Hi, schools and coding clubs keep asking us for a small rover with a camera that pupils build themselves round a Raspberry Pi 2 Model B and drive from a laptop over Wi-Fi. I'd plan on 2,000 kits a year. It runs on table tops and smooth classroom floors, up ramps of 10 degrees, and into walls. Keep it within 180 mm wide, 150 mm long and 100 mm high, and under 350 g ready to drive. On top of that it has to carry 100 g of a pupil's own circuit, built on a 46 by 35 mm mini breadboard.

It should do at least 0.08 m/s flat out but never more than 0.15, or it's off the table before the video catches up. It has to turn right round inside a 250 mm circle. Everything runs on 5 V and 7 W at most. One charge must last a 45 minute lesson, and it should charge in place from a phone charger. The lens sits at least 40 mm above the floor and looks within 5 degrees of level. The camera's mount has to survive a careless 10 N push at its top. The computer is 85 by 56 mm with M2.5 holes on 58 by 49. The camera board is 25 by 24 mm with M2 holes on 21 by 12.5, an 8 mm square lens block and a 150 mm ribbon.

We're a small electronics kit shop with a laser cutter for plastic sheet. We have no metalwork, and any moulds are made outside, so keep those pieces small. Pupils get a screwdriver and nothing else; whatever needs soldering we do at our own bench before packing.

---

## What the rover has to push and carry

Ready to drive I expect about 280 g, so 380 g with the pupil's circuit, or 3.7 N. On a 10 degree ramp the pull is 3.7 × sin 10° = 0.64 N. A ball sliding in its seat under up to 1.5 N adds about 0.2 × 1.5 = 0.3 N, so I count on 0.94 N. The other loads come from hands: 10 N at the top of the camera mount, and the push that seats a wheel on its shaft.

## Two driven wheels and a ball

| Layout | At the brief's limits | Result |
|---|---|---|
| Four driven wheels | 0.7 A for the electronics + 4 × 0.2 A stalled = 1.5 A, 7.5 W | over 7 W |
| Steered front axle | 92 mm wheelbase at 35° of lock turns on a 131 mm radius; over the rear wheels alone that is a circle of about 420 mm | misses 250 mm |
| Two driven rear wheels, ball under the nose | 0.7 + 2 × 0.2 = 1.1 A, 5.5 W; turns about the middle of its axle | chosen |

The nose reaches 105 mm ahead of the axle, so the rover turns inside a 210 mm circle. A ball needs no swivel room and does not kick the nose sideways when the rover reverses.

## Two sheets instead of one

The computer lies flat on the deck, so the deck is cut away under its chips and solder tails. That leaves a rail 5.9 mm wide on each side. Alone, those rails would sag about 0.8 mm with the full weight at mid-span (3.7 × 92.5³ / (48 × 3,000 × 26.6)). A second 3 mm plate underneath, with 43.6 mm of material beside its window and front screws, holds the sag to about 0.2 mm. The second plate also gives the motors a pocket: each lies in an opening of the base with its top flat against the deck.

## Gearing for a slow rover

An N20 gearmotor is 12 by 10 mm in section. With a 298:1 gearbox it turns at 45 rpm on 6 V, so 37.5 rpm on 5 V. On a 50 mm wheel that is π × 0.05 × 37.5 / 60 = 0.098 m/s. A 150:1 gearbox would give 0.195 m/s, which is too fast.

| At each wheel | N m |
|---|---|
| Needed on the ramp, 0.94 / 2 × 0.025 | 0.012 |
| Lasting, a quarter of the 5 V stall torque | 0.055 |
| At the driver's 0.2 A limit | 0.156 |
| Tyre slips, at most 1.9 N × 0.025 with a friction of 1 | 0.048 |

The wheel overhangs the gearbox by 10 mm to its middle. Half the weight gives 19 N mm in the shaft, under 13 MPa even for a 2.5 mm round, so it needs no outer bearing.

The gearbox's own face screws would need an angle and screw heads in the 2 mm between gearbox and hub. A moulded saddle clamps the can to the deck with two M2 screws instead. The gearbox's inner plate butts on the saddle's end, so pressing on a wheel does not load the soldered terminals.

## Lens height and a level view

The wheels lift the tail more than the ball lifts the nose. Three 3 mm spacers over the ball's holder leave the chassis 3.1 degrees nose down. Two spacers would give 5.0 degrees, right on the limit. Four would give 1.2 degrees but need a longer screw than the 16 mm one. Sheet gauged to ±0.15 mm moves the angle by about 0.4 degrees.

The camera stands on a sheet plate with two snap legs, so it needs no angle bracket. The two legs are 4 by 3 mm each. A 10 N push at the top bends them over 29.6 mm: 10 × 29.6 / 12 = 25 MPa, against about 70 MPa for cast acrylic.

## A battery that clears the ramp's crest

The top is full, so the battery goes underneath. At mid-span the base is 24.5 mm above the floor, and the crest of a 10 degree ramp takes 46 × tan 5° = 4 mm of that. A round power bank 22 mm thick would ground. A card-size one, 85 by 54 by 5 mm, fits. It slopes by 4.5 degrees to pass under the computer's rear screws, and its holder stays 15 mm off the floor. A hook in the base's window holds the front end and a saddle clip holds the rear. The charging socket faces backwards and stays open.

The bank stores 1.5 Ah × 3.7 V = 5.5 Wh. At 85% efficiency and 4.25 W on the move, that is about 1.1 hours.

## Pieces

| Piece | Count | Material | Process and what it asks |
|---|---|---|---|
| Base plate, caster spacers | 1, 3 | acrylic | laser; flat outlines, slots sized for the thickest sheet |
| Deck, camera plate | 1, 1 | acrylic | laser; rounded corners in the large openings |
| Caster holder | 1 | acetal | moulded; two side slides, 0.7° draft |
| Motor bracket | 2 | PA6 | moulded; saddle open upwards, nut pockets open downwards |
| Wheel hub | 2 | ABS | moulded; thick places cored out |
| Tyre | 2 | silicone | moulded; peeled off its core |
| Battery clip, hook | 1, 1 | ABS, 1.2 mm | laser, then bent hot at 1.5 mm inside radius |
| Driver board, motor shim | 1, 2 | FR4 | etched, then soldered at our bench |

At 2,000 kits the moulds are worth having only where sheet can't make the shape. All are for small pieces. The right drive is the left one turned half round, so one bracket, one shim and one wheel serve both sides.

Bought: computer, memory card, camera and ribbon, Wi-Fi adapter, gearmotors, 12.7 mm steel ball, power bank, foam pad, breadboard, pin sockets and headers, jumper leads, and nylon screws, nuts and spacer washers.

## Leads and ribbon

The driver board sits on the computer's 40-pin header. Four jumper leads arch from its long socket to upright pins on the motor shims. The camera ribbon loops back under the driver board's front edge and is folded flat over its latch, because it has to pass beneath the board. The battery's lead comes up through the window to the computer's power socket.

## Building and servicing it

1. Lay the deck on the base, drop in the battery hook, and screw down the computer with its card.
2. Screw on the caster and snap in the ball.
3. Screw up the motors in their brackets, then press on the tyred wheels.
4. Screw the camera to its plate, snap the plate in, latch the ribbon, press on the driver board and plug in the leads.
5. Fit the pad, battery and clip, then the adapter and the power plug.

The battery comes out after the power plug and two M3 screws. The hook comes out only with the computer off.

## Check against the brief

| Target | Verdict |
|---|---|
| 180 × 150 × 100 mm | met: 160.6 over the tyres, 133 from nose to Wi-Fi adapter, 86 over the ribbon |
| Under 350 g | met by estimate: 280 g, to be weighed |
| 100 g circuit, 10° ramp | torque met over four times; grip needs a friction of up to 0.94 / 2.2 = 0.43, and the driver board under the circuit is held by the header alone; both to be tested |
| 0.08 to 0.15 m/s | met: 0.098 unloaded, about 0.093 up the ramp |
| 250 mm circle | met: 210 |
| 5 V, 7 W | met: 5.5 W with both wheels stalled, which leaves 1.5 W for the pupil's circuit, or 0.7 W while computer, camera and adapter draw their full rated 4.3 W |
| 45 minutes | about 1.1 hours by estimate, but only 49 minutes if the pupil's circuit draws its full 1.5 W, and 0.8 × 49 = 39 once the cell has worn to 80%, a miss: the circuit must be held to 0.7 W, which gives a worn cell 0.8 × 4.7 / 4.95 = 0.76 hours, or 46 minutes; to be tested |
| Charging in place | met: an 8.8 mm wide plug passes the clip's tab by 15 − 9 − 4.4 = 1.6 mm |
| Computer, camera and breadboard sizes | met: 2.9 mm holes on 58 × 49 mm, 2.4 mm holes on 21 × 12.5 mm, an 8.5 mm window for the 8 mm lens block, a 46 × 35 mm breadboard, and a path of about 146 mm for the 150 mm ribbon |
| Lens 40 mm up, within 5° | height met: 45 mm; angle 3.1° down, 3.5° at the sheets' worst, if the sprung legs keep the mount square on the deck even as their acrylic creeps, to be tested |
| 10 N on the camera mount | 25 MPa, and about 10 more from the legs' preload, against 70: met by calculation, the barbs' hold to be tested; about 15 N is the most I would allow |
| Driving into walls | the nose meets a flat wall about 8 mm before the lens; to be tested |
| Screwdriver only | met, with ten loose nuts held by the fingers; a wheel takes an estimated 90 N of hand push, to be tested |

Weak spots, of which I accept all but the last:
- There is no switch. Pulling the power plug stops everything, the computer included.
- The gears are open to dust.
- Speed is not measured, so the rover won't hold a perfectly straight line.
- The ball's holder clears the floor by only about 3.6 mm, so door strips will stop it.
- A wheel jammed by hand at full torque presses the flat of the hub's bore with about 156 / (7.7 × 1.12² / 3) = 48 MPa, and ABS yields at about 40 to 45. This stays open: before release the driver's limit must drop to 0.1 A, which halves the pressure and still gives 0.078 N m.

design.py (build123d, millimetres) builds the pieces and their assembly, and ends with product, the parts list, where each made piece names the folder of its shop programs. Its other words: bodies: what moves as one, the first standing still; joins: how the copies of a body hold; joints: a tree, each at 0 in the pose drawn; flexible: thin and springy; couples: gears, screws, belts and cables; rolls: how it runs on the floor; cables: drawn only; order: each copy with the way it comes from, and how far; show: about six seconds of the product at work; along: threaded on before the wire is fixed; yearly: how many are made in a year; spec: the ratings, loads, sizes and flows of such a product; turn: leaves its place by turning; drives: what moves each axis; tools: tool points with their payload. Part 1 of 2:

FILE: design.py
"""Camera rover: two driven wheels and a ball caster under a laser-cut chassis."""
import math
from itertools import accumulate

from build123d import *

# Chassis frame: x to the rover's left, y back from the computer's front edge, z up from the deck's top.

ON = (Align.CENTER, Align.CENTER, Align.MIN)
UNDER = (Align.CENTER, Align.CENTER, Align.MAX)
SHEET, SHEET_PLAY = 3.0, 0.15  # the sheet is gauged to within this much; slots and screw lengths suit that range
DRAFT = 0.7  # degrees, on moulded walls
M2_CLEAR, M25_CLEAR, M3_CLEAR = 2.4, 2.9, 3.4  # ISO 273, medium
PIN_PITCH, PIN_SIDE, PIN_HOLE = 2.54, 0.64, 1.0  # square header pins on the 0.1 inch grid
PIN_GRIP = 0.6  # room between a socket's contact springs

# Chassis plates; outlines are corners (x, y, radius) of the left half
AXLE_Y = 68.0
TAIL = [(56.5, 89, 8), (30, 91.5, 150)]
BASE_HALF = [(0, -38.3, 16), (20, -30.4, 70), (35, -19, 13), (35, 14, 70), (56.5, 66, 50), *TAIL]
PLATE_Y = -26.0  # front face of the camera plate and of the deck
DECK_HALF = [(24.4, PLATE_Y, 0), (33.2, -18.3, 12), (33.2, 39.5, 20), (52.5, 54.5, 20), (56.5, 71, 40), *TAIL]
WINDOW_HALF = [(5.5, -16.3, 3), (10.3, -1, 40)]  # finger room at the memory card
WINDOW_END = 12.0
# Openings in the deck under the computer's chips, small parts and solder tails
RELIEF_X, RELIEF_Y = 27.3, (2.0, 57.8)
RELIEF_STEP_X, RELIEF_STEP_Y = 21.0, (7.2, 21.0)  # keeps the front screws' seats and the web beside the power notch
CHIP_RELIEF_X, CHIP_RELIEF_Y = (-12.0, 0.0), 63.0  # under the network chip
PORT_RELIEF_X, PORT_RELIEF_END = 27.0, 83.5
LAN_RELIEF, USB_RELIEF_Y = (8.0, 66.5), 68.5  # where the pins of the rear sockets begin
POWER_NOTCH_X, POWER_NOTCH_W = 27.5, 10.0
TAIL_HOLE = (34.2, 86.7)
MOTOR_BAY_X, MOTOR_BAY_W = 31.3, 16.8
EAR_BAY_PLAY = 0.3  # the bay locates the bracket by its ears
SHIM_SLOT_W, SHIM_SLOT_Y, SHIM_SLOT_R = 2.0, (-6.5, 12.2), 0.7
PLUG_NOTCH_L = 7.0

# Camera plate
PLATE_W, PLATE_H, PLATE_CHAMFER = 47.0, 26.6, 5.0
FOOT_X, FOOT_H = 25.5, 3.0
FOOT_RELIEF = 0.5  # rounds the corner between foot and leg
LEG_X = (18.5, 22.5)  # the legs bear a collision at top speed three times over, but only 15 N of a hand at the plate's top
LEG_PLAY, LEG_TRAVEL = 0.1, 1.2
LEG_SLOT_T = SHEET + SHEET_PLAY + LEG_PLAY  # the narrowest cut takes the thickest sheet
BARB, HOOK_H = 0.9, 1.9
# A wedge above each barb bears on the lower edge of the base's slot and keeps the leg bent: 5 N a leg at 10 MPa, which draws the plate down onto the deck
LEG_PRELOAD, WEDGE_SLOPE, WEDGE_RESERVE = 0.25, 0.5, 0.4  # the leg is bent 0.1 on the thinnest sheet and 0.4 on the thickest
SLOT_W, SLOT_TOP = 4.8, 15.8
LENS_Z, LENS_WINDOW = 17.2, 8.5

# Camera module v1: 25 x 24 mm, M2 holes on 21 x 12.5 mm
CAMERA_W, CAMERA_H, CAMERA_T, CAMERA_RIM = 25.0, 24.0, 1.0, 2.0
CAMERA_PITCH, CAMERA_HOLE = (21.0, 12.5), 2.2
CAMERA_HOLES = [(s * CAMERA_PITCH[0] / 2, z) for z in (0, -CAMERA_PITCH[1]) for s in (1, -1)]
CAMERA_TOP = CAMERA_H - CAMERA_RIM - CAMERA_PITCH[1]
CAMERA_GAP = 1.0  # height of the sensor's plug on the board's face
LENS_BLOCK, LENS_BLOCK_H = 8.0, 3.8
RIBBON_WAYS, RIBBON_W, RIBBON_T, RIBBON_DIP, RIBBON_GRIP = 15, 16.0, 0.3, 0.05, 3.5  # flat flexible cable, 1 mm pitch
RIBBON_SKIN = 0.1  # film on each side of the conductors
RIBBON_SOCKET = (21.0, 2.6, 4.5)
LATCH_H, LATCH_WEDGE, LATCH_NOTCH = 1.0, (18.0, 1.4, 3.0), (13.0, 0.7)
CONTACT_W, CONTACT_T, CONTACT_FOOT, CONTACT_H = 0.4, 0.25, 1.3, 1.8

# Ball caster
BALL_D, BALL_PLAY, BALL_LIP = 12.7, 0.2, 12.42
CASTER_Y, CASTER_PITCH, SPACERS = -24.5, 14.7, 3
CUP_R, CUP_TOP, CUP_BOTTOM, CUP_GAP, CUP_EDGE = 7.6, 6.65, -2.4, 4.6, 1.0
CASTER_EAR = [(13.5, 0, 3.7), (0, 8.3, 5), (-13.5, 0, 3.7), (0, -8.3, 5)]
CASTER_EAR_T, CASTER_EAR_EDGE, CUP_VENT, SPACER_BORE = 1.8, 0.5, 6.0, 7.0
NUT_NOTCH = (4.3, 4.3)
BALL_Z = -(2 + SPACERS) * SHEET - CUP_TOP

# Gearmotor, N20 frame; z runs along the shaft from the gearbox's face
MOTOR_W, MOTOR_H = 12.0, 10.0
MOTOR_FACE_X = 60.3
AXLE_Z = -SHEET - MOTOR_H / 2
SHAFT_D, SHAFT_FLAT, SHAFT_L = 3.0, 2.5, 9.27
GEARBOX_L, GEAR_PLATE_T, MIDDLE_PLATE_Z = 9.0, 0.8, -6.0
POST_D, POST_AT = 2.4, (3.7, 3.1)
CAN_L, CAN_WALL, CAP_L, CAP_BOSS = 14.1, 0.55, 1.4, (5.0, 1.2)
CAN_END = -GEARBOX_L - CAN_L
MOTOR_END = CAN_END - CAP_L
TERMINAL_X, TERMINAL, TERMINAL_L = 3.65, (0.3, 1.5), 1.5
SPINDLE_D, GEAR_PIN_D, SPINDLE_PLAY = 1.0, 0.7, 0.04  # rotor shaft and gear pins
BUSH_D, BUSH_L = 2.6, 1.3
STACK_D, STACK_L, STACK_Z, POLE_W = 8.0, 6.0, -15.6, 1.3
COMMUTATOR_D, COMMUTATOR_L, BRUSH_Z = 1.8, 2.4, -21.6
MODULE = 0.15
MESHES = [(12, 25), (9, 34), (10, 37), (13, 35), (10, 38)]  # teeth of pinion and wheel, 297.92 to 1
PINION_Z = [(-8.15, -7.3), (-7.3, -6.05), (-6.2, -4.3), (-4.4, -3.0), (-3.1, -0.85)]
WHEEL_Z = [(-8.15, -7.3), (-7.1, -6.2), (-5.15, -4.4), (-4.1, -3.1), (-2.9, -0.85)]
CENTRES = [MODULE * (a + b) / 2 for a, b in MESHES]
PIN_ANGLE = 146.0  # the second and fourth gears stand on this diagonal
FIRST_PIN_ANGLE = PIN_ANGLE - math.degrees(math.acos((CENTRES[0] ** 2 + CENTRES[2] ** 2 - CENTRES[1] ** 2) / (2 * CENTRES[0] * CENTRES[2])))
RATIO = math.prod(wheel / pinion for pinion, wheel in MESHES)

# Motor shim; its top faces away from the motor
SHIM_T, SHIM_X, SHIM_Y, SHIM_BORE = 1.0, (-11.0, 6.0), (-5.0, 6.5), 5.2
SHIM_PINS_AT = (-8.1, -1.0)
TERMINAL_SLOT = (0.7, 1.9)
HEADER_NECK, PIN_L = 1.5, 6.0
PLUG_SIDE, PLUG_L, LEAD_D = 2.5, 14.0, 1.4

# Motor bracket; x along the shaft, from its screws
BRACKET_SCREW_X, BRACKET_PITCH = 42.3, 18.0
BRACKET_W, BRACKET_FLOOR, BRACKET_R = 15.2, 1.6, 5.5
EAR_W, EAR_T, CLAMP_GAP = 7.2, 3.6, 0.25
SEAT_PLAY = 0.2
NUT_PLAY, NUT_GRIP, NUT_LEAD = 0.2, 0.08, 0.3  # the nuts' way up the walls is wider than they are, and their seat tighter
GEAR_PLATE_X = MOTOR_FACE_X - GEARBOX_L - BRACKET_SCREW_X  # the gearbox's inner plate
BRACKET_L = GEAR_PLATE_X + EAR_W / 2 - SEAT_PLAY / 2  # that plate's corners butt on the bracket's end when the wheel is pushed on
FINGER_T, FINGER_TIP, FINGER_REACH = 2.0, 1.6, 0.8  # a finger hooks over that plate on the side without gears, and holds the motor when the wheel is pulled off

# Wheel; z along the axle, outward from the tread's middle
WHEEL_R, WHEEL_W, TYRE_WALL = 25.0, 20.0, 2.0
WHEEL_X = MOTOR_FACE_X + WHEEL_W / 2
HUB_W = WHEEL_W - 2 * TYRE_WALL
RIM_R, RIM_WALL, RIBS, RIB_H = 22.2, 1.6, 100, 0.17
DISH_R, DISH_DEPTH, DISC_R, DISC_H = 16.0, 4.0, 9.5, 0.8
SPOKES, WINDOW_ANGLE, SPOKE_HOLE, SPOKE_HOLE_R = 4, 48.0, 4.0, 12.3
RECESS, POCKET_SQUARE, POCKET_LEG = 11.0, 8.4, 3.3
DIMPLE_D, DIMPLE_DEPTH = 2.8, 3.0
CORE_SLOT_R, CORE_SLOT = 6.7, (7.8, 2.2, 9.6)  # keeps the disc's walls even
CORE_PIN_D, CORE_PINS = 1.6, [(14.9, 3.7), (14.9, -3.7), (8.1, 0)]  # the same in each spoke's corners and root
BOSS_D, BOSS_H, BORE_LEAD = 6.0, 1.0, 0.6
# The D bore guides the shaft without play. Two crush ribs on its round side press flat on flat, and grip every shaft of 3 -0.05: about 90 N to push on
CRUSH_H, CRUSH_W, CRUSH_L, RAMP_L = 0.15, 0.4, 3.0, 1.0  # lower than the chamfer on the shaft's end
CRUSH_ANGLES = (210, 330)  # the flat lies at 90
TREAD_H, TREAD_COUNT, TREAD_ROW, TREAD_FLATS = 0.5, 24, 5.4, 5.8
STUD_D, STUD_Z, SHOULDER_R = 2.4, 8.2, 2.0
TYRE_STRETCH = 0.4  # on the radius

# Raspberry Pi 2 Model B: 85 x 56 mm, M2.5 holes on 58 x 49 mm
PI_W, PI_L, PI_T, PI_CORNER, PI_HOLE = 56.0, 85.0, 1.4, 3.0, 2.75
PI_PITCH, PI_INSET = (49.0, 58.0), 3.5
PI_HOLES = [(s * PI_PITCH[0] / 2, PI_INSET + y) for y in (0, PI_PITCH[1]) for s in (1, -1)]
GPIO_AT, GPIO_ROWS, GPIO_BASE = (-PI_PITCH[0] / 2, PI_INSET + PI_PITCH[1] / 2), 20, 2.5
PORTS_Y = PI_L + 2
USB_X, USB = (-1.0, -19.0), (13.2, 17.3, 15.4)
USB_MOUTH, USB_MOUTH_Z, USB_TONGUE = (12.4, 8.8, 5.1), (1.2, 9.7), (11.0, 8.4, 1.8)
USB_PLUG, ADAPTER = (12.0, 12.0, 4.5), (14.9, 5.5, 7.1)  # USB type A plug and grip of the wireless adapter
LAN_X, LAN = 17.75, (16.0, 21.3, 13.5)
POWER_Y, HDMI_Y, AUDIO_Y = 10.6, 32.0, 53.5
MICRO_USB, MICRO_TONGUE = (7.5, 5.6, 2.6), (6.85, 1.8)  # USB micro-B
PI_EDGE = PI_W / 2
CSI_AT, DSI_AT = (16.5, 45.0), (0.0, 4.0)
CARD = (11.0, 15.0, 0.8)  # microSD
CARD_Y = -2.5
SEAM = 0.3  # the sockets' shells are this thick
PI_TRANSISTORS = [(25, 18.6), (22.5, 22.4), (-11, 7.5)]
PI_CAPACITORS = [(14.2, 2.2), (14.2, 4.4), (18.6, 18.4), (21, 18.4), (17, 21.5), (-14, 3), (-17, 3.5), (12, 52), (14, 60)]

# Driver board, Raspberry Pi HAT outline for a surface-mount socket: 65 x 56.5 mm; it sits level on the header
HAT_L, HAT_W, HAT_T, GPIO_SOCKET_H = 65.0, 56.5, 1.6, 7.6
GPIO_FOOT_X, GPIO_FOOT_T = (1.3, 3.2), 0.25  # the socket's solder feet, from its centre line
HAT_Z = PI_T + GPIO_BASE + GPIO_SOCKET_H
HAT_TOP = HAT_Z + HAT_T
SOCKET_H, SOCKET_TAIL = 8.5, 2.8
CLIPPED_TAIL = 0.5  # what is left of the strips' tails under the board
IO_AT, IO_WAYS = (9.3, 32.1), 20
BUS_AT, BUS_WAYS = (-6.2, 56.0), 11
BREADBOARD, BREADBOARD_AT, TAPE_T = (35.0, 46.0, 8.5), (-9.6, 31.5), 0.8
BREADBOARD_ROWS, BREADBOARD_WAYS = 17, 5
BREADBOARD_HOLE, BREADBOARD_MOUTH = 1.0, 1.8

BANK, BANK_CORNER, BANK_EDGE, BANK_Y = (54.0, 85.0, 5.0), 8.0, 1.5, 5.0
BANK_SLOPE = 4.5  # degrees; its front end lies against the base, and it passes 1.6 under the rear screws
BANK_PORT_X = 15.0  # lead at the front end; charging socket, button and lamps at the rear end
CLIP_T, CLIP_R, CLIP_PLAY = 1.2, 1.5, 0.2
CLIP_FRONT, CLIP_EAR, CLIP_TAB = 80.0, 4.2, (18.0, 4.5)  # the clip spans the bank's rear end, and its tab is the rear stop
HOOK_W, HOOK_LIP, HOOK_SQUEEZE = 19.6, 11.0, 0.3  # the hook hangs in the window; it is the front stop, and its lip presses the bank against the base
HOOK_ARM_X, HOOK_ARM_END = 16.0, 16.0  # its arms lie on the base and butt on the deck
PAD, PAD_Y = (25.0, 8.0, 6.0), 62.0  # foam, squeezed by 27%; it keeps the bank down in the clip and off the rear screws
POWER_PLUG = (8.8, 4.4, 4.6)  # right-angled grip of the bank's lead

# Nylon fixings, locked by their own friction: head diameter and height (ISO 1207), nut flats and height (ISO 4032), pitch
FIXINGS = {2: (3.8, 1.3, 4.0, 1.6, 0.4), 2.5: (4.5, 1.6, 5.0, 2.0, 0.45), 3: (5.5, 2.0, 5.5, 2.4, 0.5)}
CASTER_SCREW, BRACKET_SCREW, CAMERA_SCREW, PI_SCREW, CLIP_SCREW = (2, 16), (2, 8), (2, 8), (2.5, 10), (3, 10)
DECK_FLOAT = M25_CLEAR - PI_SCREW[0]  # how far the deck can lie off the base on the computer's screws

# The wheels lift the tail more than the caster lifts the nose
WHEELBASE, AXLE_RISE = AXLE_Y - CASTER_Y, AXLE_Z - BALL_Z
RAKE = math.degrees(math.asin((WHEEL_R - BALL_D / 2) / math.hypot(WHEELBASE, AXLE_RISE)) - math.atan2(AXLE_RISE, WHEELBASE))
CHASSIS = Pos(0, 0, WHEEL_R) * Rot(RAKE, 0, 0) * Pos(0, -AXLE_Y, -AXLE_Z)

CAMERA_Y = PLATE_Y + SHEET + CAMERA_GAP
RIBBON_Y = CAMERA_Y + CAMERA_T + RIBBON_SOCKET[1] / 2
RIBBON_TOP = LENS_Z + CAMERA_TOP
CSI_TOP = PI_T + RIBBON_SOCKET[2] + LATCH_H
RIBBON_FOLD = 1.5  # folded flat over the latch, the ribbon stays 2.4 under the strips' tails, more than they sink when the board is pressed
RIBBON_RUN_Z = CSI_TOP + RIBBON_FOLD
# The ribbon's middle line, and how far its left edge leads and rises against its width: x, y, z, lead, rise
RIBBON_PATH = [(0, RIBBON_Y, RIBBON_TOP + 1, 0, 0), (0, -19.3, 39, 0, 0), (0.1, -15.8, 49.5, 0.2, 0), (2.2, -8.5, 56, 0.3, 0.17),
               (6.5, -1, 54.5, 0.3, 0.15), (10.5, 2.6, 46.5, 0.15, 0.18), (12.3, 2, 37, 0.05, 0.12), (13.4, -0.8, 26.5, 0, 0.08),
               (14.6, -2.8, 16.5, 0, 0.04), (15.3, -1.5, 10.8, 0, 0), (16.5, 3, 8.7, 0, 0), (19.6, 14, RIBBON_RUN_Z, 0, 0), (19.8, 26, RIBBON_RUN_Z, 0, 0),
               (17.3, 37, RIBBON_RUN_Z, 0, 0), (CSI_AT[0], CSI_AT[1] - RIBBON_FOLD, RIBBON_RUN_Z, 0, 0)]


def polar(radius, degrees):
    return radius * math.cos(math.radians(degrees)), radius * math.sin(math.radians(degrees))


def bearing_of(start, end):
    return math.degrees(math.atan2(end[1] - start[1], end[0] - start[0]))


def row(count, pitch=PIN_PITCH):
    return [(k - (count - 1) / 2) * pitch for k in range(count)]


def both_halves(half):
    return half + [(-x, y, r) for x, y, r in reversed(half) if x]


def rounded(corners):
    """A sketch through corners (x, y, radius)."""
    with BuildSketch(mode=Mode.PRIVATE) as outline:
        Polygon(*[(x, y) for x, y, _ in corners], align=None)
        for x, y, radius in corners:
            if radius:
                fillet(outline.vertices().sort_by_distance((x, y, 0))[0], radius)
    return outline.sketch


GEAR_AT = [(0, 0), polar(CENTRES[0], FIRST_PIN_ANGLE), polar(CENTRES[2], PIN_ANGLE), (0, 0), polar(CENTRES[4], PIN_ANGLE + 180), (0, 0)]
POSTS = [POST_AT, (-POST_AT[0], -POST_AT[1])]
SIDES = [Pos(0, AXLE_Y) * Rot(0, 0, turn) for turn in (0, 180)]  # the right drive is the left one turned half round
CASTER_HOLES = [(s * CASTER_PITCH / 2, 0) for s in (1, -1)]
BRACKET_HOLES = [(0, s * BRACKET_PITCH / 2) for s in (1, -1)]
TAIL_HOLES = [(s * TAIL_HOLE[0], TAIL_HOLE[1]) for s in (1, -1)]
SHIM_FACE_X = MOTOR_FACE_X + MOTOR_END - SHIM_T
SHIM_SLOT_X = SHIM_FACE_X + SHIM_T / 2
SHIM_PINS = [(SHIM_PINS_AT[0] + x, SHIM_PINS_AT[1]) for x in row(2)]
IO_PINS = [(IO_AT[0], IO_AT[1] + y) for y in row(IO_WAYS)]
BUS_PINS = [(BUS_AT[0] + x, BUS_AT[1]) for x in row(BUS_WAYS)]
LEG_SLOT_W = LEG_X[1] - LEG_X[0] + LEG_TRAVEL + LEG_PLAY
LEG_SLOTS = [(s * (LEG_X[1] + LEG_PLAY - LEG_SLOT_W / 2), PLATE_Y + SHEET / 2) for s in (1, -1)]


# ---- Laser-cut plates

def make_base_plate():
    with BuildPart() as plate:
        with BuildSketch():
            add(rounded(both_halves(BASE_HALF)))
            add(rounded(both_halves(WINDOW_HALF + [(WINDOW_HALF[-1][0], WINDOW_END, 1.5)])), mode=Mode.SUBTRACT)
            with Locations(*LEG_SLOTS):
                Rectangle(LEG_SLOT_W, LEG_SLOT_T, mode=Mode.SUBTRACT)
            for side in SIDES:  # bays for motor, bracket ears and plugs
                with Locations(side * Pos(MOTOR_BAY_X, 0)):
                    RectangleRounded(MOTOR_FACE_X, MOTOR_BAY_W, 1, align=(Align.MIN, Align.CENTER), mode=Mode.SUBTRACT)
                    RectangleRounded(SHIM_SLOT_X + SHIM_SLOT_W / 2 - MOTOR_BAY_X, SHIM_SLOT_Y[1], 1, align=Align.MIN, mode=Mode.SUBTRACT)
                with Locations(side * Pos(BRACKET_SCREW_X, 0)):
                    SlotCenterToCenter(BRACKET_PITCH, EAR_W + EAR_BAY_PLAY, rotation=90, mode=Mode.SUBTRACT)
        extrude(amount=SHEET)
        with Locations(*PI_HOLES):
            Hole(M25_CLEAR / 2)
        with Locations(*TAIL_HOLES):
            Hole(M3_CLEAR / 2)
        with Locations((0, CASTER_Y)), Locations(*CASTER_HOLES):
            Hole(M2_CLEAR / 2)
    return plate.part


def make_deck():
    with BuildPart() as deck:
        with BuildSketch():
            add(rounded(both_halves(DECK_HALF)))
            (front, rear), step, window_x = RELIEF_Y, RELIEF_STEP_X, WINDOW_HALF[-1][0]
            relief = [(window_x, front), (step, front), (step, RELIEF_STEP_Y[1]), (RELIEF_X, RELIEF_STEP_Y[1]), (RELIEF_X, rear),
                      (CHIP_RELIEF_X[1], rear), (CHIP_RELIEF_X[1], CHIP_RELIEF_Y), (CHIP_RELIEF_X[0], CHIP_RELIEF_Y), (CHIP_RELIEF_X[0], rear),
                      (-RELIEF_X, rear), (-RELIEF_X, RELIEF_STEP_Y[0]), (-step, RELIEF_STEP_Y[0]), (-step, front), (-window_x, front)]
            window = [WINDOW_HALF[0], (*WINDOW_HALF[1][:2], 10)]
            add(rounded(window + [(x, y, 1 if abs(x) == window_x else SHEET / 2) for x, y in relief] + [(-x, y, r) for x, y, r in reversed(window)]), mode=Mode.SUBTRACT)
            ports = [(PORT_RELIEF_X, LAN_RELIEF[1]), (PORT_RELIEF_X, PORT_RELIEF_END), (-PORT_RELIEF_X, PORT_RELIEF_END), (-PORT_RELIEF_X, USB_RELIEF_Y),
                     (LAN_RELIEF[0] - SHEET, USB_RELIEF_Y), LAN_RELIEF]
            add(rounded([(x, y, SHEET / 2) for x, y in ports]), mode=Mode.SUBTRACT)
            with Locations((POWER_NOTCH_X, POWER_Y)):
                RectangleRounded(2 * POWER_NOTCH_W, POWER_NOTCH_W, 1.5, align=(Align.MIN, Align.CENTER), mode=Mode.SUBTRACT)
            with Locations(*[(x + math.copysign((BARB - LEG_PLAY) / 2, x), y) for x, y in LEG_SLOTS]):  # wide enough for the barbs to pass, and deep enough to leave the base's slots free
                Rectangle(LEG_SLOT_W + BARB - LEG_PLAY, LEG_SLOT_T + 2 * DECK_FLOAT, mode=Mode.SUBTRACT)
            with Locations((0, PLATE_Y)), Locations(*CASTER_HOLES):  # the notches keep the caster's nuts from turning
                Rectangle(NUT_NOTCH[0], 2 * NUT_NOTCH[1], mode=Mode.SUBTRACT)
            near, far, notch = SHIM_SLOT_X - SHIM_SLOT_W / 2, SHIM_SLOT_X + SHIM_SLOT_W / 2, SHIM_SLOT_Y[1] - PLUG_NOTCH_L
            slot = [(near, SHIM_SLOT_Y[0]), (far, SHIM_SLOT_Y[0]), (far, SHIM_SLOT_Y[1]), (MOTOR_BAY_X, SHIM_SLOT_Y[1]), (MOTOR_BAY_X, notch), (near, notch)]
            with Locations(*SIDES):  # slots for the shim and the plugs on its pins
                add(rounded([(x, y, SHIM_SLOT_R) for x, y in slot]), mode=Mode.SUBTRACT)
        extrude(amount=SHEET)
        with Locations(*PI_HOLES):
            Hole(M25_CLEAR / 2)
        with Locations(*TAIL_HOLES):
            Hole(M3_CLEAR / 2)
        with Locations(*SIDES), Locations((BRACKET_SCREW_X, 0)), Locations(*BRACKET_HOLES):
            Hole(M2_CLEAR / 2)
    return deck.part


def make_camera_plate():
    """Stands on the deck at y = 0; its two legs, drawn unbent, spring inward and hook under the base."""
    edge, (inner, outer), catch = PLATE_W / 2, LEG_X, -2 * SHEET
    ledge, swell = catch - WEDGE_RESERVE, LEG_PLAY + LEG_PRELOAD
    half = [(inner - SLOT_W, 0, 1), (inner - SLOT_W, SLOT_TOP - SLOT_W / 2, 0), (inner, SLOT_TOP - SLOT_W / 2, 0), (inner, catch + 0.2, 1),
            (inner + 2, catch - HOOK_H, 2), (outer, catch - HOOK_H, 0), (outer + BARB, ledge - 0.15, 0), (outer + BARB, ledge, 0),
            (outer + swell + WEDGE_RESERVE * WEDGE_SLOPE, ledge, 0), (outer, catch + swell / WEDGE_SLOPE, 0), (outer, 0, 0), (FOOT_X, 0, 0.8), (FOOT_X, FOOT_H, 1.5),
            (edge, FOOT_H, 0), (edge, PLATE_H - PLATE_CHAMFER, 1.5), (edge - PLATE_CHAMFER, PLATE_H, 1.5)]
    with BuildPart() as plate:
        with BuildSketch():
            add(rounded(both_halves(half)))
            with Locations((0, SLOT_TOP - SLOT_W / 2)), GridLocations(2 * inner - SLOT_W, 0, 2, 1):
                Circle(SLOT_W / 2, mode=Mode.SUBTRACT)
            with GridLocations(2 * (outer + FOOT_RELIEF), 0, 2, 1):
                Circle(FOOT_RELIEF, mode=Mode.SUBTRACT)
            with Locations((0, LENS_Z)):
                Rectangle(LENS_WINDOW, LENS_WINDOW, mode=Mode.SUBTRACT)
        extrude(amount=SHEET)
        with Locations((0, LENS_Z)), Locations(*CAMERA_HOLES):
            Hole(M2_CLEAR / 2)
    return plate.part


def caster_outline():
    with BuildSketch(mode=Mode.PRIVATE) as outline:
        Circle(CUP_R)
        add(rounded(CASTER_EAR))
    return outline.sketch


def make_caster_spacer():
    with BuildPart() as spacer:
        extrude(caster_outline(), SHEET)
        Hole(SPACER_BORE / 2)
        with Locations(*CASTER_HOLES):
            Hole(M2_CLEAR / 2)
    return spacer.part


def on_bank(along, down):
    """y and z of a point of the power bank, from its upper front edge."""
    spot = (BANK_PLACE * Pos(0, along, -down)).position
    return spot.Y, spot.Z


# Clip and hook are drawn in the chassis frame; these are the faces that meet the bank
BANK_PLACE = Pos(0, BANK_Y, -2 * SHEET) * Rot(-BANK_SLOPE, 0, 0) * Pos(0, 0, BANK_EDGE * math.sin(math.radians(BANK_SLOPE)))
CLIP_SIDE, CLIP_BACK, CLIP_FLOOR = BANK[0] / 2 + CLIP_PLAY, on_bank(BANK[1], BANK_EDGE)[0], on_bank(BANK[1] - BANK_EDGE, BANK[2])[1]
HOOK_WALL, HOOK_FLOOR = on_bank(0, BANK[2] - BANK_EDGE)[0], on_bank(HOOK_LIP - BANK_Y, BANK[2])[1] + HOOK_SQUEEZE
CLIP_END = [(CLIP_SIDE + CLIP_T + CLIP_R, CLIP_BACK - CLIP_R, 0), (TAIL_HOLE[0] - CLIP_EAR / 2, TAIL_HOLE[1] + CLIP_EAR, 3),
            (TAIL_HOLE[0] + CLIP_EAR, TAIL_HOLE[1] + CLIP_EAR, 3), (TAIL_HOLE[0] + CLIP_EAR, CLIP_FRONT, 3)]
HOOK_TOP = [(HOOK_W / 2, HOOK_WALL + CLIP_R + CLIP_T, 0), (HOOK_W / 2 + CLIP_T, HOOK_WALL + CLIP_R + CLIP_T, 0), (HOOK_W / 2 + CLIP_T, RELIEF_Y[0] + CLIP_PLAY, 1),
            (HOOK_ARM_X, RELIEF_Y[0] + CLIP_PLAY, 1), (HOOK_ARM_X, HOOK_ARM_END, 2)]


def make_battery_clip():
    """A saddle under the bank's rear end, with an ear at each tail screw and a tab behind the bank."""
    t, r, top, tip = CLIP_T, CLIP_R, -2 * SHEET, TAIL_HOLE[0] + CLIP_EAR
    inside, outside = [(CLIP_SIDE, CLIP_FLOOR, r), (CLIP_SIDE, top, r + t), (tip, top, 0)], [(tip, top - t, 0), (CLIP_SIDE + t, top - t, r), (CLIP_SIDE + t, CLIP_FLOOR - t, r + t)]
    with BuildPart() as clip:
        with BuildSketch(Plane.XZ.offset(-CLIP_FRONT)):
            add(rounded(both_halves(inside + outside)[::-1]))
        extrude(amount=CLIP_FRONT - TAIL_HOLE[1] - CLIP_EAR)
        extrude(rounded(both_halves(CLIP_END[::-1])), 2 * CLIP_FLOOR, dir=(0, 0, 1), mode=Mode.INTERSECT)
        with BuildSketch(Plane.YZ):
            add(rounded([(CLIP_FRONT, CLIP_FLOOR, 0), (CLIP_FRONT, CLIP_FLOOR - t, 0), (CLIP_BACK + t, CLIP_FLOOR - t, r + t),
                         (CLIP_BACK + t, CLIP_FLOOR + CLIP_TAB[1], 0), (CLIP_BACK, CLIP_FLOOR + CLIP_TAB[1], 0), (CLIP_BACK, CLIP_FLOOR, r)]))
        extrude(amount=CLIP_TAB[0] / 2, both=True)
        with Locations(*TAIL_HOLES):
            Hole(M3_CLEAR / 2)
    return clip.part


def make_battery_hook():
    """It drops into the window before the computer is fitted, and wraps the bank's front end."""
    t, r, seat, root = CLIP_T, CLIP_R, -SHEET, HOOK_TOP[0][1]
    with BuildPart() as hook:
        with BuildSketch(Plane.XY.offset(seat)):
            add(rounded(both_halves(HOOK_TOP)))
        extrude(amount=t)
        with BuildSketch(Plane.YZ):
            add(rounded([(root, seat, 0), (root, seat + t, 0), (HOOK_WALL - t, seat + t, r + t), (HOOK_WALL - t, HOOK_FLOOR - t, r + t),
                         (HOOK_LIP, HOOK_FLOOR - t, 0), (HOOK_LIP, HOOK_FLOOR, 0), (HOOK_WALL, HOOK_FLOOR, r), (HOOK_WALL, seat, r)]))
        extrude(amount=HOOK_W / 2, both=True)
    return hook.part


# ---- Mouldings

def jaw_gap(length, top):
    with BuildPart(mode=Mode.PRIVATE) as gap:
        with BuildSketch(Plane.XY.offset(CUP_BOTTOM)):
            Rectangle(length, CUP_GAP + 0.2)
        extrude(amount=top - CUP_BOTTOM, taper=DRAFT)
    return gap.part


def make_caster_holder():
    """Two jaws round the ball's centre; the gaps between them take the screw heads and let the ball snap in."""
    ear_z = CUP_TOP - CASTER_EAR_T
    with BuildPart(mode=Mode.PRIVATE) as flange:
        extrude(Plane.XY.offset(ear_z) * rounded(CASTER_EAR), CASTER_EAR_T, dir=(0, 0, 1))
        fillet(flange.edges().group_by(Axis.Z)[0], CASTER_EAR_EDGE)
        with Locations((0, 0, ear_z)):
            Cylinder(CUP_R, CASTER_EAR_T, align=ON)
    with BuildPart() as holder:
        with BuildSketch(Plane.XY.offset(ear_z)):
            Circle(CUP_R)
        extrude(amount=CUP_BOTTOM - ear_z, taper=DRAFT)
        fillet(holder.edges().sort_by(Axis.Z)[0], CUP_EDGE)
        add(jaw_gap(3 * CUP_R, ear_z), mode=Mode.SUBTRACT)
        add(flange.part)
        seat_r, lip_r = (BALL_D + BALL_PLAY) / 2, BALL_LIP / 2
        lip_z, vent_z = -math.sqrt(seat_r ** 2 - lip_r ** 2), math.sqrt(seat_r ** 2 - (CUP_VENT / 2) ** 2)
        with BuildSketch(Plane.XZ):  # seat, lip and lead-in
            with BuildLine():
                Polyline((CUP_VENT / 2, vent_z), (CUP_VENT / 2, CUP_TOP), (0, CUP_TOP), (0, CUP_BOTTOM), (lip_r + 0.1, CUP_BOTTOM), (lip_r, lip_z))
                ThreePointArc((lip_r, lip_z), (seat_r, 0), (CUP_VENT / 2, vent_z))
            make_face()
        revolve(axis=Axis.Z, mode=Mode.SUBTRACT)
        with Locations(*CASTER_HOLES):
            Hole(M2_CLEAR / 2)
    return holder.part


BRACKET_TOP, BRACKET_BOTTOM = MOTOR_H / 2 - CLAMP_GAP, -MOTOR_H / 2 - BRACKET_FLOOR
BRACKET_NUT_Z = BRACKET_TOP - EAR_T + FIXINGS[2][3]


def bracket_blank():
    with BuildPart(mode=Mode.PRIVATE) as blank:
        with BuildSketch(Plane.XY.offset(BRACKET_TOP)):
            with Locations((-EAR_W / 2, 0)):
                Rectangle(BRACKET_L, BRACKET_W, align=(Align.MIN, Align.CENTER))
        extrude(amount=BRACKET_BOTTOM - BRACKET_TOP, taper=DRAFT)
        fillet(blank.faces().sort_by(Axis.Z)[0].edges().filter_by(Axis.X), BRACKET_R)
        with BuildSketch(Plane.XY.offset(BRACKET_TOP)):
            SlotCenterToCenter(BRACKET_PITCH, EAR_W, rotation=90)
        extrude(amount=-EAR_T, taper=DRAFT)
        side, catch = MOTOR_W / 2 + SEAT_PLAY, GEAR_PLATE_X + GEAR_PLATE_T + SEAT_PLAY / 2
        with BuildSketch(Plane.XY.offset(BRACKET_TOP)):  # the finger, within the base's motor bay
            Polygon((0, side), (catch, side), (catch, MOTOR_W / 2 - FINGER_REACH), (catch + FINGER_TIP, MOTOR_W / 2 - FINGER_REACH),
                    (catch + FINGER_TIP, side + FINGER_T), (0, side + FINGER_T), align=None)
        extrude(amount=-EAR_T, taper=DRAFT)
    return blank.part


def make_motor_bracket():
    """A saddle round the motor's can; its ears stop short of the deck, so the screws squeeze the can."""
    seat_r, flat = (MOTOR_W + SEAT_PLAY) / 2, MOTOR_H / 2
    flare = BRACKET_TOP * math.tan(math.radians(DRAFT))
    with BuildPart() as bracket:
        add(bracket_blank())
        with BuildSketch(Plane.YZ.offset(GEAR_PLATE_X)):
            Circle(seat_r)
            Rectangle(2 * MOTOR_W, flat, align=(Align.CENTER, Align.MAX), mode=Mode.INTERSECT)
            Polygon((-seat_r, 0), (seat_r, 0), (seat_r + flare, BRACKET_TOP), (-seat_r - flare, BRACKET_TOP), align=None)
        extrude(amount=-2 * BRACKET_L, mode=Mode.SUBTRACT)
        flats, mouth = FIXINGS[2][2], BRACKET_TOP - EAR_T
        for x, y in BRACKET_HOLES:  # a tight seat for each nut, its lead-in, and the nut's way up the wall
            for z, across in ((BRACKET_NUT_Z, flats - NUT_GRIP), (mouth + NUT_LEAD, flats - NUT_GRIP / 2), (mouth, flats + NUT_PLAY), (BRACKET_BOTTOM, flats + 2 * NUT_PLAY)):
                with BuildSketch(Plane.XY.offset(z)):
                    with Locations((x, y)):
                        RegularPolygon(across / 2, 6, major_radius=False)
            loft(ruled=True, mode=Mode.SUBTRACT)
        with Locations(*BRACKET_HOLES):
            Hole(M2_CLEAR / 2)
    return bracket.part


HUB_FACE = HUB_W / 2 - DISH_DEPTH
BORE_END = SHAFT_L - WHEEL_W / 2  # the wheel goes on until the shaft's end stops here


def make_wheel_hub():
    half, lean = HUB_W / 2, HUB_W / 2 * math.tan(math.radians(DRAFT))
    inner, outer = DISH_R + RIM_WALL, RIM_R - RIB_H - RIM_WALL
    corner, leg = POCKET_SQUARE / math.sqrt(2), POCKET_LEG / math.sqrt(2)
    with BuildPart() as hub:
        for z, less in ((-half, lean), (0, 0), (half, lean)):  # the rim, ribbed to grip the tyre
            with BuildSketch(Plane.XY.offset(z)):
                Polygon(*[polar(RIM_R - less - RIB_H * (k % 2), k * 180 / RIBS) for k in range(2 * RIBS)], align=None)
        loft(ruled=True)
        with BuildSketch(Plane.XZ):  # the dish, and a groove each side of the rim's web
            Polygon((0, HUB_FACE), (DISH_R - lean, HUB_FACE), (DISH_R, half), (0, half), align=None)
            for s in (1, -1):
                add(rounded([(inner, s * half, 0), (inner + lean, s * RIM_WALL / 2, 0.5), (outer - lean, s * RIM_WALL / 2, 0.5), (outer, s * half, 0)][::s]))
        revolve(axis=Axis.Z, mode=Mode.SUBTRACT)
        with BuildSketch(Plane.XY.offset(-half)):  # windows between the spokes, their holes, and pockets round the bore
            Circle(DISH_R - 0.3)
            Circle(DISC_R, mode=Mode.SUBTRACT)
            with PolarLocations(0, SPOKES):
                spoke = 180 / SPOKES - WINDOW_ANGLE / 2
                Polygon((0, 0), polar(RIM_R, -spoke), polar(RIM_R, spoke), align=None, mode=Mode.SUBTRACT)
            with PolarLocations(SPOKE_HOLE_R, SPOKES):
                Circle(SPOKE_HOLE / 2 + lean)
            with PolarLocations(0, SPOKES):
                Polygon((corner, 0), (corner - leg, leg), (corner - leg, -leg), align=None)
        extrude(amount=half + HUB_FACE, taper=DRAFT, mode=Mode.SUBTRACT)
        with BuildSketch(Plane.XY.offset(-half)):
            with PolarLocations(CORE_SLOT_R, SPOKES, 180 / SPOKES):
                SlotOverall(*CORE_SLOT[:2], rotation=90)
            with PolarLocations(0, SPOKES), Locations(*CORE_PINS):
                Circle(CORE_PIN_D / 2)
        extrude(amount=CORE_SLOT[2], taper=DRAFT, mode=Mode.SUBTRACT)
        with BuildSketch(Plane.XY.offset(HUB_FACE)):  # the disc stands proud of the spokes, round a square recess
            Circle(DISC_R)
            Rectangle(RECESS, RECESS, rotation=45, mode=Mode.SUBTRACT)
        extrude(amount=DISC_H)
        with Locations((0, 0, HUB_FACE)):
            Cylinder(DIMPLE_D / 2, DIMPLE_DEPTH, align=UNDER, mode=Mode.SUBTRACT)
        with BuildSketch(Plane.XY.offset(-half)):
            Circle(BOSS_D / 2)
        extrude(amount=-BOSS_H)
        mouth = -half - BOSS_H
        for z, tight in ((BORE_END, 0), (mouth + BORE_LEAD, 0), (mouth, -BORE_LEAD)):  # for the 3 mm D shaft
            with BuildSketch(Plane.XY.offset(z)):
                add(d_section(tight / 2))
        loft(ruled=True, mode=Mode.SUBTRACT)
        wall, start = SHAFT_D / 2, BORE_END - CRUSH_L
        for angle in CRUSH_ANGLES:  # the ribs, each with its ramp
            with BuildSketch(Plane.XZ.rotated((0, 0, angle))):
                Polygon((wall, start - RAMP_L), (BOSS_D / 2, start), (BOSS_D / 2, BORE_END), (wall - CRUSH_H, BORE_END), (wall - CRUSH_H, start), align=None)
            extrude(amount=CRUSH_W / 2, both=True)
    return hub.part


def d_section(less=0.0):
    with BuildSketch(mode=Mode.PRIVATE) as section:
        Circle(SHAFT_D / 2 - less)
        with Locations((0, SHAFT_FLAT - SHAFT_D / 2 - less)):
            Rectangle(2 * SHAFT_D, SHAFT_D, align=(Align.CENTER, Align.MIN), mode=Mode.SUBTRACT)
    return section.sketch


def make_tyre():
    """A shell that wraps the rim and both its sides, with three rows of hexagons and studs on the shoulders."""
    half, carcass, bore = WHEEL_W / 2, WHEEL_R - TREAD_H, RIM_R - TYRE_STRETCH
    with BuildPart(mode=Mode.PRIVATE) as tread:  # one pitch of the pattern
        for turn, rows, studs in ((0, (0,), (STUD_Z, -STUD_Z)), (180 / TREAD_COUNT, (TREAD_ROW, -TREAD_ROW), ())):
            with BuildSketch(Plane.YZ.rotated((0, 0, turn)).offset(carcass - 1)):
                with Locations(*[(0, z) for z in rows]):
                    RegularPolygon(TREAD_FLATS / 2, 6, major_radius=False, rotation=30)
                for z in studs:
                    with Locations((0, z)):
                        Circle(STUD_D / 2)
            extrude(amount=2)
        with BuildSketch(Plane.XZ):
            add(rounded([(bore, -half, 0), (WHEEL_R, -half, SHOULDER_R), (WHEEL_R, half, SHOULDER_R), (bore, half, 0)]))
        revolve(axis=Axis.Z, mode=Mode.INTERSECT)
    with BuildPart() as tyre:
        with BuildSketch(Plane.XZ):
            add(rounded([(DISH_R, -half, 0.8), (carcass, -half, SHOULDER_R), (carcass, half, SHOULDER_R), (DISH_R, half, 0.8),
                         (DISH_R, HUB_W / 2, 0), (bore, HUB_W / 2, 0), (bore, -HUB_W / 2, 0), (DISH_R, -HUB_W / 2, 0)]))
        revolve(axis=Axis.Z)
        with PolarLocations(0, TREAD_COUNT):
            add(tread.part)
    return tyre.part


# ---- Circuit boards, bare

def make_driver_board():
    with BuildPart() as board:
        with BuildSketch():
            with Locations((PI_EDGE, 0)):
                RectangleRounded(HAT_W, HAT_L, PI_CORNER, align=(Align.MAX, Align.MIN))
        extrude(amount=HAT_T)
        with Locations(*PI_HOLES):
            Hole(PI_HOLE / 2)
        with Locations(*IO_PINS, *BUS_PINS):
            Hole(PIN_HOLE / 2)
    return board.part


def make_motor_shim():
    with BuildPart() as shim:
        with BuildSketch():
            with Locations((SHIM_X[0], SHIM_Y[0])):
                RectangleRounded(SHIM_X[1] - SHIM_X[0], SHIM_Y[1] - SHIM_Y[0], 1, align=Align.MIN)
            with GridLocations(2 * TERMINAL_X, 0, 2, 1):
                SlotOverall(TERMINAL_SLOT[1], TERMINAL_SLOT[0], rotation=90, mode=Mode.SUBTRACT)
        extrude(amount=SHIM_T)
        Hole(SHIM_BORE / 2)
        with Locations(*SHIM_PINS):
            Hole(PIN_HOLE / 2)
    return shim.part


# ---- Bought: the gearmotor's parts, all about the gearbox's face

def can_section(less=0.0):
    with BuildSketch(mode=Mode.PRIVATE) as section:
        Circle(MOTOR_W / 2 - less)
        Rectangle(2 * MOTOR_W, MOTOR_H - 2 * less, mode=Mode.INTERSECT)
    return section.sketch


def toothed(teeth, turn, span):
    """A spur gear over span, with a tooth at the angle turn."""
    pitch_r = MODULE * teeth / 2
    base_r = pitch_r * math.cos(math.radians(20))
    involute = lambda r: math.degrees(math.tan(a := math.acos(min(base_r / r, 1))) - a)
    flank = [(r, 80 / teeth + involute(pitch_r) - involute(r)) for r in (pitch_r - 1.25 * MODULE, pitch_r, pitch_r + MODULE)]
    tooth = [(r, -a) for r, a in flank] + flank[::-1]
    with BuildPart(mode=Mode.PRIVATE) as gear:
        with BuildSketch(Plane.XY.offset(span[0])):
            Polygon(*[polar(r, turn + a + k * 360 / teeth) for k in range(teeth) for r, a in tooth], align=None)
        extrude(amount=span[1] - span[0])
    return gear.part


def pinion(mesh):
    return toothed(MESHES[mesh][0], bearing_of(GEAR_AT[mesh], GEAR_AT[mesh + 1]), PINION_Z[mesh])


def gear_wheel(mesh):
    teeth = MESHES[mesh][1]
    return toothed(teeth, bearing_of(GEAR_AT[mesh + 1], GEAR_AT[mesh]) + 180 / teeth, WHEEL_Z[mesh])


def compound_gear(place):
    with BuildPart() as gear:
        add(gear_wheel(place - 1))
        add(pinion(place))
        with Locations((0, 0, PINION_Z[place][0])):
            Hole((GEAR_PIN_D + SPINDLE_PLAY) / 2)
    return gear.part


def make_first_gear():
    return compound_gear(1)


def make_second_gear():
    return compound_gear(2)


def make_third_gear():
    return compound_gear(3)


def make_fourth_gear():
    return compound_gear(4)


def make_output_shaft():
    with BuildPart() as shaft:
        add(gear_wheel(4))
        with BuildSketch(Plane.XY.offset(WHEEL_Z[4][1])):
            Circle(SHAFT_D / 2)
        extrude(amount=1 - WHEEL_Z[4][1])
        extrude(Plane.XY.offset(1) * d_section(), SHAFT_L - 1)
        chamfer(shaft.edges().filter_by(GeomType.CIRCLE).sort_by(Axis.Z)[-1], 0.3)
        with BuildSketch(Plane.XY.offset(MIDDLE_PLATE_Z)):  # its tail carries the third gear
            Circle(GEAR_PIN_D / 2)
        extrude(amount=WHEEL_Z[4][0] - MIDDLE_PLATE_Z)
    return shaft.part


def make_gearbox_frame():
    with BuildPart() as frame:
        for z in (-GEARBOX_L, MIDDLE_PLATE_Z, -GEAR_PLATE_T):
            with BuildSketch(Plane.XY.offset(z)):
                RectangleRounded(MOTOR_W, MOTOR_H, 0.6)
                if z == MIDDLE_PLATE_Z:  # cut away for the second gear's long pinion
                    with Locations((GEAR_AT[2][0] + 1.3, GEAR_AT[2][1] - 1.3)):
                        Rectangle(MOTOR_W, MOTOR_H, align=(Align.MAX, Align.MIN), mode=Mode.SUBTRACT)
                    Circle((GEAR_PIN_D + SPINDLE_PLAY) / 2, mode=Mode.SUBTRACT)
                elif z == -GEARBOX_L:
                    Circle(BUSH_D / 2, mode=Mode.SUBTRACT)
                else:
                    with GridLocations(9, 0, 2, 1):  # M1.6 mounting holes, unused
                        Circle(0.8, mode=Mode.SUBTRACT)
            extrude(amount=GEAR_PLATE_T)
        with Locations(*POSTS):
            Cylinder(POST_D / 2, GEARBOX_L, align=UNDER)
        with Locations(GEAR_AT[2], GEAR_AT[4]):
            Cylinder(GEAR_PIN_D / 2, GEARBOX_L, align=UNDER)
        with Locations((*GEAR_AT[1], MIDDLE_PLATE_Z)):
            Cylinder(GEAR_PIN_D / 2, GEARBOX_L + MIDDLE_PLATE_Z, align=UNDER)
        Cylinder(1.95, 0.6, align=ON)  # the output bush
        Cylinder((SHAFT_D + SPINDLE_PLAY) / 2, 2 * GEAR_PLATE_T, mode=Mode.SUBTRACT)
    return frame.part


def make_motor_can():
    with BuildPart() as can:
        extrude(Plane.XY.offset(CAN_END) * can_section(), CAN_L)
        extrude(Plane.XY.offset(CAN_END) * can_section(CAN_WALL), CAN_L - CAN_WALL, mode=Mode.SUBTRACT)
        Hole(BUSH_D / 2)
        for s in (1, -1):  # dents that locate the magnets
            with BuildSketch(Plane.XZ.offset(s * MOTOR_H / 2)):
                with Locations((0, STACK_Z)), GridLocations(4.6, 0, 2, 1):
                    SlotOverall(5, 0.8, rotation=90)
            extrude(amount=0.2, both=True, mode=Mode.SUBTRACT)
    return can.part


def make_motor_magnet():
    with BuildPart() as magnet:
        with BuildSketch(Plane.XY.offset(STACK_Z)):
            Circle(MOTOR_W / 2 - CAN_WALL)
            Circle(STACK_D / 2 + 0.2, mode=Mode.SUBTRACT)
            Rectangle(MOTOR_W, 7, align=(Align.MIN, Align.CENTER), mode=Mode.INTERSECT)
        extrude(amount=STACK_L / 2 + 1, both=True)
    return magnet.part


def make_motor_end_cap():
    with BuildPart() as cap:
        extrude(Plane.XY.offset(MOTOR_END) * can_section(), CAP_L)
        with BuildSketch(Plane.XY.offset(CAN_END)):  # spigot in the can
            add(can_section(CAN_WALL))
            add(can_section(CAN_WALL + 0.6), mode=Mode.SUBTRACT)
        extrude(amount=2)
        with Locations((0, 0, MOTOR_END)):
            Cylinder(CAP_BOSS[0] / 2, CAP_BOSS[1], align=UNDER)
            with GridLocations(2 * TERMINAL_X, 0, 2, 1):
                Box(*TERMINAL, CAP_L, align=ON, mode=Mode.SUBTRACT)
        with Locations((0, 0, CAN_END)):
            Cylinder(BUSH_D / 2, BUSH_L, align=UNDER, mode=Mode.SUBTRACT)
            Hole(SPINDLE_D / 2 + 0.2)
    return cap.part


def make_motor_bush():
    with BuildPart() as bush:
        Cylinder(BUSH_D / 2, BUSH_L, align=UNDER)
        Hole((SPINDLE_D + SPINDLE_PLAY) / 2)
    return bush.part


def make_motor_brush():
    """A terminal and the leaf that it holds against the commutator."""
    with BuildPart() as brush:
        with Locations((TERMINAL_X, 0, MOTOR_END - TERMINAL_L)):
            Box(*TERMINAL, BRUSH_Z + 0.5 - MOTOR_END + TERMINAL_L, align=ON)
        with BuildSketch(Plane.XY.offset(BRUSH_Z)):
            touch = COMMUTATOR_D / 2
            Polygon((TERMINAL_X, 0.4), (TERMINAL_X, 0.55), (1, touch + 0.15), (-1, touch + 0.15), (-1, touch), (1, touch), align=None)
        extrude(amount=0.5, both=True)
    return brush.part


def make_motor_rotor():
    """Shaft, three-pole lamination stack and pinion."""
    with BuildPart() as rotor:
        with BuildSketch(Plane.XY.offset(STACK_Z)):
            Circle(STACK_D / 2)
            Circle(STACK_D / 2 - 0.6, mode=Mode.SUBTRACT)
            with PolarLocations(STACK_D / 2, 3, 60):
                Rectangle(2, 1.2, mode=Mode.SUBTRACT)
            with PolarLocations(0, 3):
                Rectangle(STACK_D / 2 - 0.3, POLE_W, align=(Align.MIN, Align.CENTER))
            Circle(1.1)
        extrude(amount=STACK_L / 2, both=True)
        with Locations((0, 0, MOTOR_END - 0.5)):
            Cylinder(SPINDLE_D / 2, PINION_Z[0][1] - MOTOR_END + 0.5, align=ON)
        add(pinion(0))
    return rotor.part

def make_rotor_coil():
    with BuildPart() as coil:
        with BuildSketch(Plane.YZ.offset(1.2)):
            with Locations((0, STACK_Z)):
                RectangleRounded(POLE_W + 2.2, STACK_L + 2.2, 1.2)
                Rectangle(POLE_W, STACK_L, mode=Mode.SUBTRACT)
        extrude(amount=1.65)
    return coil.part


def make_commutator():
    with BuildPart() as commutator:
        with Locations((0, 0, BRUSH_Z)):
            Cylinder(COMMUTATOR_D / 2, COMMUTATOR_L)
            with PolarLocations(COMMUTATOR_D / 2, 3, 60):
                Box(0.3, 0.12, COMMUTATOR_L, mode=Mode.SUBTRACT)
            Hole(SPINDLE_D / 2)
    return commutator.part


# ---- Bought: the computer's parts; each stands on the board's top, and a socket's mouth faces +y at y = 0

BEHIND = (Align.CENTER, Align.MAX, Align.MIN)


def make_pi_board():
    with BuildPart() as board:
        with BuildSketch():
            RectangleRounded(PI_W, PI_L, PI_CORNER, align=(Align.CENTER, Align.MIN))
        extrude(amount=PI_T)
        with Locations(*PI_HOLES):
            Hole(PI_HOLE / 2)
        with Locations(GPIO_AT), GridLocations(PIN_PITCH, PIN_PITCH, 2, GPIO_ROWS):
            Hole(PIN_HOLE / 2)
    return board.part


def make_pi_header():
    with BuildPart() as header:
        Box(2 * PIN_PITCH, GPIO_ROWS * PIN_PITCH, GPIO_BASE, align=ON)
        with Locations((0, 0, -SOCKET_TAIL)), GridLocations(PIN_PITCH, PIN_PITCH, 2, GPIO_ROWS):
            Box(PIN_SIDE, PIN_SIDE, SOCKET_TAIL + GPIO_BASE + PIN_L, align=ON)
    return header.part


def make_pi_usb_sockets():
    width, length, height = USB
    with BuildPart() as stack:
        Box(*USB, align=BEHIND)
        fillet(stack.edges().filter_by(Axis.Y).group_by(Axis.Z)[-1], 0.6)
        with Locations((0, 0, 1)):  # flared lips
            Box(width + 1.6, 0.4, height - 2.4, align=BEHIND)
            Box(width - 2, 0.4, height - 0.3, align=BEHIND)
        for z in USB_MOUTH_Z:  # two type A mouths, each with its tongue
            with Locations((0, 0, z)):
                Box(*USB_MOUTH, align=BEHIND, mode=Mode.SUBTRACT)
            with Locations((0, -0.6, z + USB_MOUTH[2] / 2 + 0.15)):
                Box(*USB_TONGUE, align=BEHIND)
        with BuildSketch(Plane.XY.offset(height)):  # spring tongues in the lid
            with Locations((0, -4.8)), GridLocations(6, 0, 2, 1):
                Trapezoid(3.6, 6, 80, rotation=180)
                with Locations((0, -0.5)):
                    Trapezoid(2, 5, 84, mode=Mode.SUBTRACT)
        extrude(amount=-SEAM, mode=Mode.SUBTRACT)
        with BuildSketch(Plane.YZ.offset(width / 2), Plane.YZ.offset(SEAM - width / 2)):  # a spring tongue beside each mouth, and the edge of the back cover's flap
            with Locations(*[(-5, z + USB_MOUTH[2] / 2) for z in USB_MOUTH_Z]):
                Rectangle(6, 2.6)
                with Locations((-0.5, 0)):
                    Rectangle(5, 1.6, mode=Mode.SUBTRACT)
            with Locations((3.5 - length, height / 2)):
                Rectangle(SEAM, height - 3)
        extrude(amount=-SEAM, mode=Mode.SUBTRACT)
        with Locations((0, 1.2 - length, height)), GridLocations(4.4, 0, 2, 1):  # slots at the back cover's fold
            Box(2.4, 0.8, SEAM, align=UNDER, mode=Mode.SUBTRACT)
    return stack.part


def make_pi_network_socket():
    with BuildPart() as socket:
        Box(*LAN, align=BEHIND)
        fillet(socket.edges().filter_by(Axis.Y).group_by(Axis.Z)[-1], 0.4)
        for width, z, height in ((11.9, 5.2, 6.9), (6.3, 3.5, 2), (4, 2, 2)):  # RJ45 mouth and latch steps
            with Locations((0, 0, z)):
                Box(width, 14, height, align=BEHIND, mode=Mode.SUBTRACT)
        width, length, height = LAN
        with BuildSketch(Plane.YZ.offset(width / 2), Plane.YZ.offset(SEAM - width / 2)):  # seams of the folded shield
            with BuildLine():
                Polyline((3 - length, 0), (3 - length, height - 1), (-9.5, height - 1), (-7, height - 3), (-1, height - 3))
                offset(amount=SEAM / 2, kind=Kind.INTERSECTION)
            make_face()
        extrude(amount=-SEAM, mode=Mode.SUBTRACT)
        with Locations((0, 0.7 - length, height)), GridLocations(width / 2 - 0.5, 0, 2, 1):
            Box(width / 2 - 2, SEAM, SEAM, align=UNDER, mode=Mode.SUBTRACT)
    return socket.part


def make_pi_video_socket():
    shell = [(5.5, 0, 0), (7.5, 2.2, 0.5), (7.5, 6.2, 0.8)]
    mouth = [(5.3, 0.6, 0), (7, 2.4, 0), (7, 5.6, 0.4)]  # HDMI type A
    with BuildPart() as socket:
        extrude(Plane.XZ * rounded(both_halves(shell)), 11.5)
        extrude(Plane.XZ * rounded(both_halves(mouth)), 7, mode=Mode.SUBTRACT)
        with Locations((0, -1, 2.7)):
            Box(11, 6.5, 1.3, align=BEHIND)
        with Locations((0, -2.5, 5.9)), GridLocations(6, 0, 2, 1):
            Box(2.4, 6, SEAM, align=BEHIND, mode=Mode.SUBTRACT)
        with Locations((0, -5.5)), GridLocations(14.9, 5, 2, 2):  # legs of the shell
            Box(0.5, 1.6, 4, align=BEHIND)
    return socket.part


def make_pi_power_socket():
    with BuildPart() as socket:
        Box(*MICRO_USB, align=BEHIND)
        chamfer(socket.edges().filter_by(Axis.Y).group_by(Axis.Z)[-1], 0.4)
        with Locations((0, 0, 0.6)):  # flared lips
            Box(MICRO_USB[0] + 0.6, SEAM, 1.4, align=BEHIND)
            Box(MICRO_USB[0] - 2, SEAM, MICRO_USB[2] - 0.3, align=BEHIND)
        with Locations((0, -1.8, MICRO_USB[2])), GridLocations(4.6, 0, 2, 1):  # windows for the plug's catches
            Box(0.7, 1.2, SEAM, align=UNDER, mode=Mode.SUBTRACT)
        with Locations((0, 0, (MICRO_USB[2] - MICRO_TONGUE[1]) / 2)):
            Box(MICRO_TONGUE[0] - 0.04, 4.5, MICRO_TONGUE[1] - 0.04, align=BEHIND, mode=Mode.SUBTRACT)
    return socket.part


def make_pi_audio_socket():
    with BuildPart() as socket:
        Box(7, 12.5, 6, align=BEHIND)
        with BuildSketch(Plane.XZ):
            with Locations((0, 3)):
                Circle(2.9)
        extrude(amount=-2.5)
        fillet(socket.edges().sort_by(Axis.Y)[-1], 0.4)
        with BuildSketch(Plane.XZ.offset(-2.5)):  # 3.5 mm jack
            with Locations((0, 3)):
                Circle(1.8)
        extrude(amount=14, mode=Mode.SUBTRACT)
    return socket.part


def make_ribbon_socket():
    with BuildPart() as socket:
        Box(*RIBBON_SOCKET, align=ON)
        with Locations((0, 0, RIBBON_SOCKET[2])):
            Box(*LATCH_WEDGE, align=UNDER, mode=Mode.SUBTRACT)
        with Locations((0, CONTACT_FOOT / 2 - RIBBON_SOCKET[1] / 2)):  # room for the contacts' roots
            Box(RIBBON_WAYS, CONTACT_FOOT, CONTACT_T, align=(Align.CENTER, Align.CENTER, Align.MIN), mode=Mode.SUBTRACT)
    return socket.part


def make_pi_ribbon_contacts():
    """The solder feet of a ribbon socket, as one comb."""
    with BuildPart() as contacts:
        with Locations((0, -RIBBON_SOCKET[1] / 2)):
            with GridLocations(1, 0, RIBBON_WAYS, 1):
                Box(CONTACT_W, 2 * CONTACT_FOOT, CONTACT_T, align=ON)
                Box(CONTACT_W, CONTACT_T, CONTACT_H, align=BEHIND)
            with Locations((0, CONTACT_FOOT)):
                Box(RIBBON_WAYS, CONTACT_T, CONTACT_T, align=BEHIND)
    return contacts.part


def make_ribbon_latch():
    with BuildPart() as latch:
        Box(RIBBON_SOCKET[0] + 1.4, RIBBON_SOCKET[1], LATCH_H, align=ON)
        fillet(latch.edges().filter_by(Axis.Z), 0.5)
        Box(*LATCH_WEDGE, align=UNDER)
        with Locations((0, 0, LATCH_H)):
            Box(RIBBON_W + 0.2, RIBBON_T - 0.04, RIBBON_GRIP, align=UNDER, mode=Mode.SUBTRACT)
        with Locations((0, -RIBBON_SOCKET[1] / 2)):
            Box(*LATCH_NOTCH, LATCH_H, align=(Align.CENTER, Align.MIN, Align.MIN), mode=Mode.SUBTRACT)
    return latch.part


def package(width, length, height):
    with BuildPart() as part:
        Box(width, length, height, align=ON)
        chamfer(part.edges().filter_by(Axis.Z), min(width, length) / 12)
    return part.part


def make_pi_processor():
    return package(14, 14, 1.2)


def make_pi_memory():
    return package(12, 12, 1)


def make_pi_network_chip():
    return package(9, 9, 0.9)


def make_pi_inductor():
    return package(4, 4, 2)


def make_pi_capacitor():
    return package(2, 1.25, 1.2)


def make_pi_transistor():
    """SOT-23."""
    with BuildPart() as transistor:
        Box(2.9, 1.3, 1, align=ON)
        with Locations((-0.95, -0.6), (0.95, -0.6), (0, 0.6)):
            Box(0.4, 1.2, CONTACT_T, align=ON)
    return transistor.part


def make_pi_card_socket():
    with BuildPart() as socket:
        Box(CARD[0] + 1.4, 11.5, 1.4, align=BEHIND)
        with Locations((0, 0, 0.3)):
            Box(CARD[0], 10.5, CARD[2] - 0.04, align=BEHIND, mode=Mode.SUBTRACT)
    return socket.part


def make_memory_card():
    with BuildPart() as card:
        with BuildSketch():
            RectangleRounded(*CARD[:2], 0.8, align=(Align.CENTER, Align.MIN))
        extrude(amount=CARD[2])
    return card.part


# ---- Bought: camera, ribbon, sockets, leads, battery

def make_camera_board():
    """About the lens; its face is z = 0."""
    with BuildPart() as board:
        with Locations((0, CAMERA_TOP)):
            Box(CAMERA_W, CAMERA_H, CAMERA_T, align=(Align.CENTER, Align.MAX, Align.MAX))
        with Locations(*CAMERA_HOLES):
            Hole(CAMERA_HOLE / 2)
    return board.part
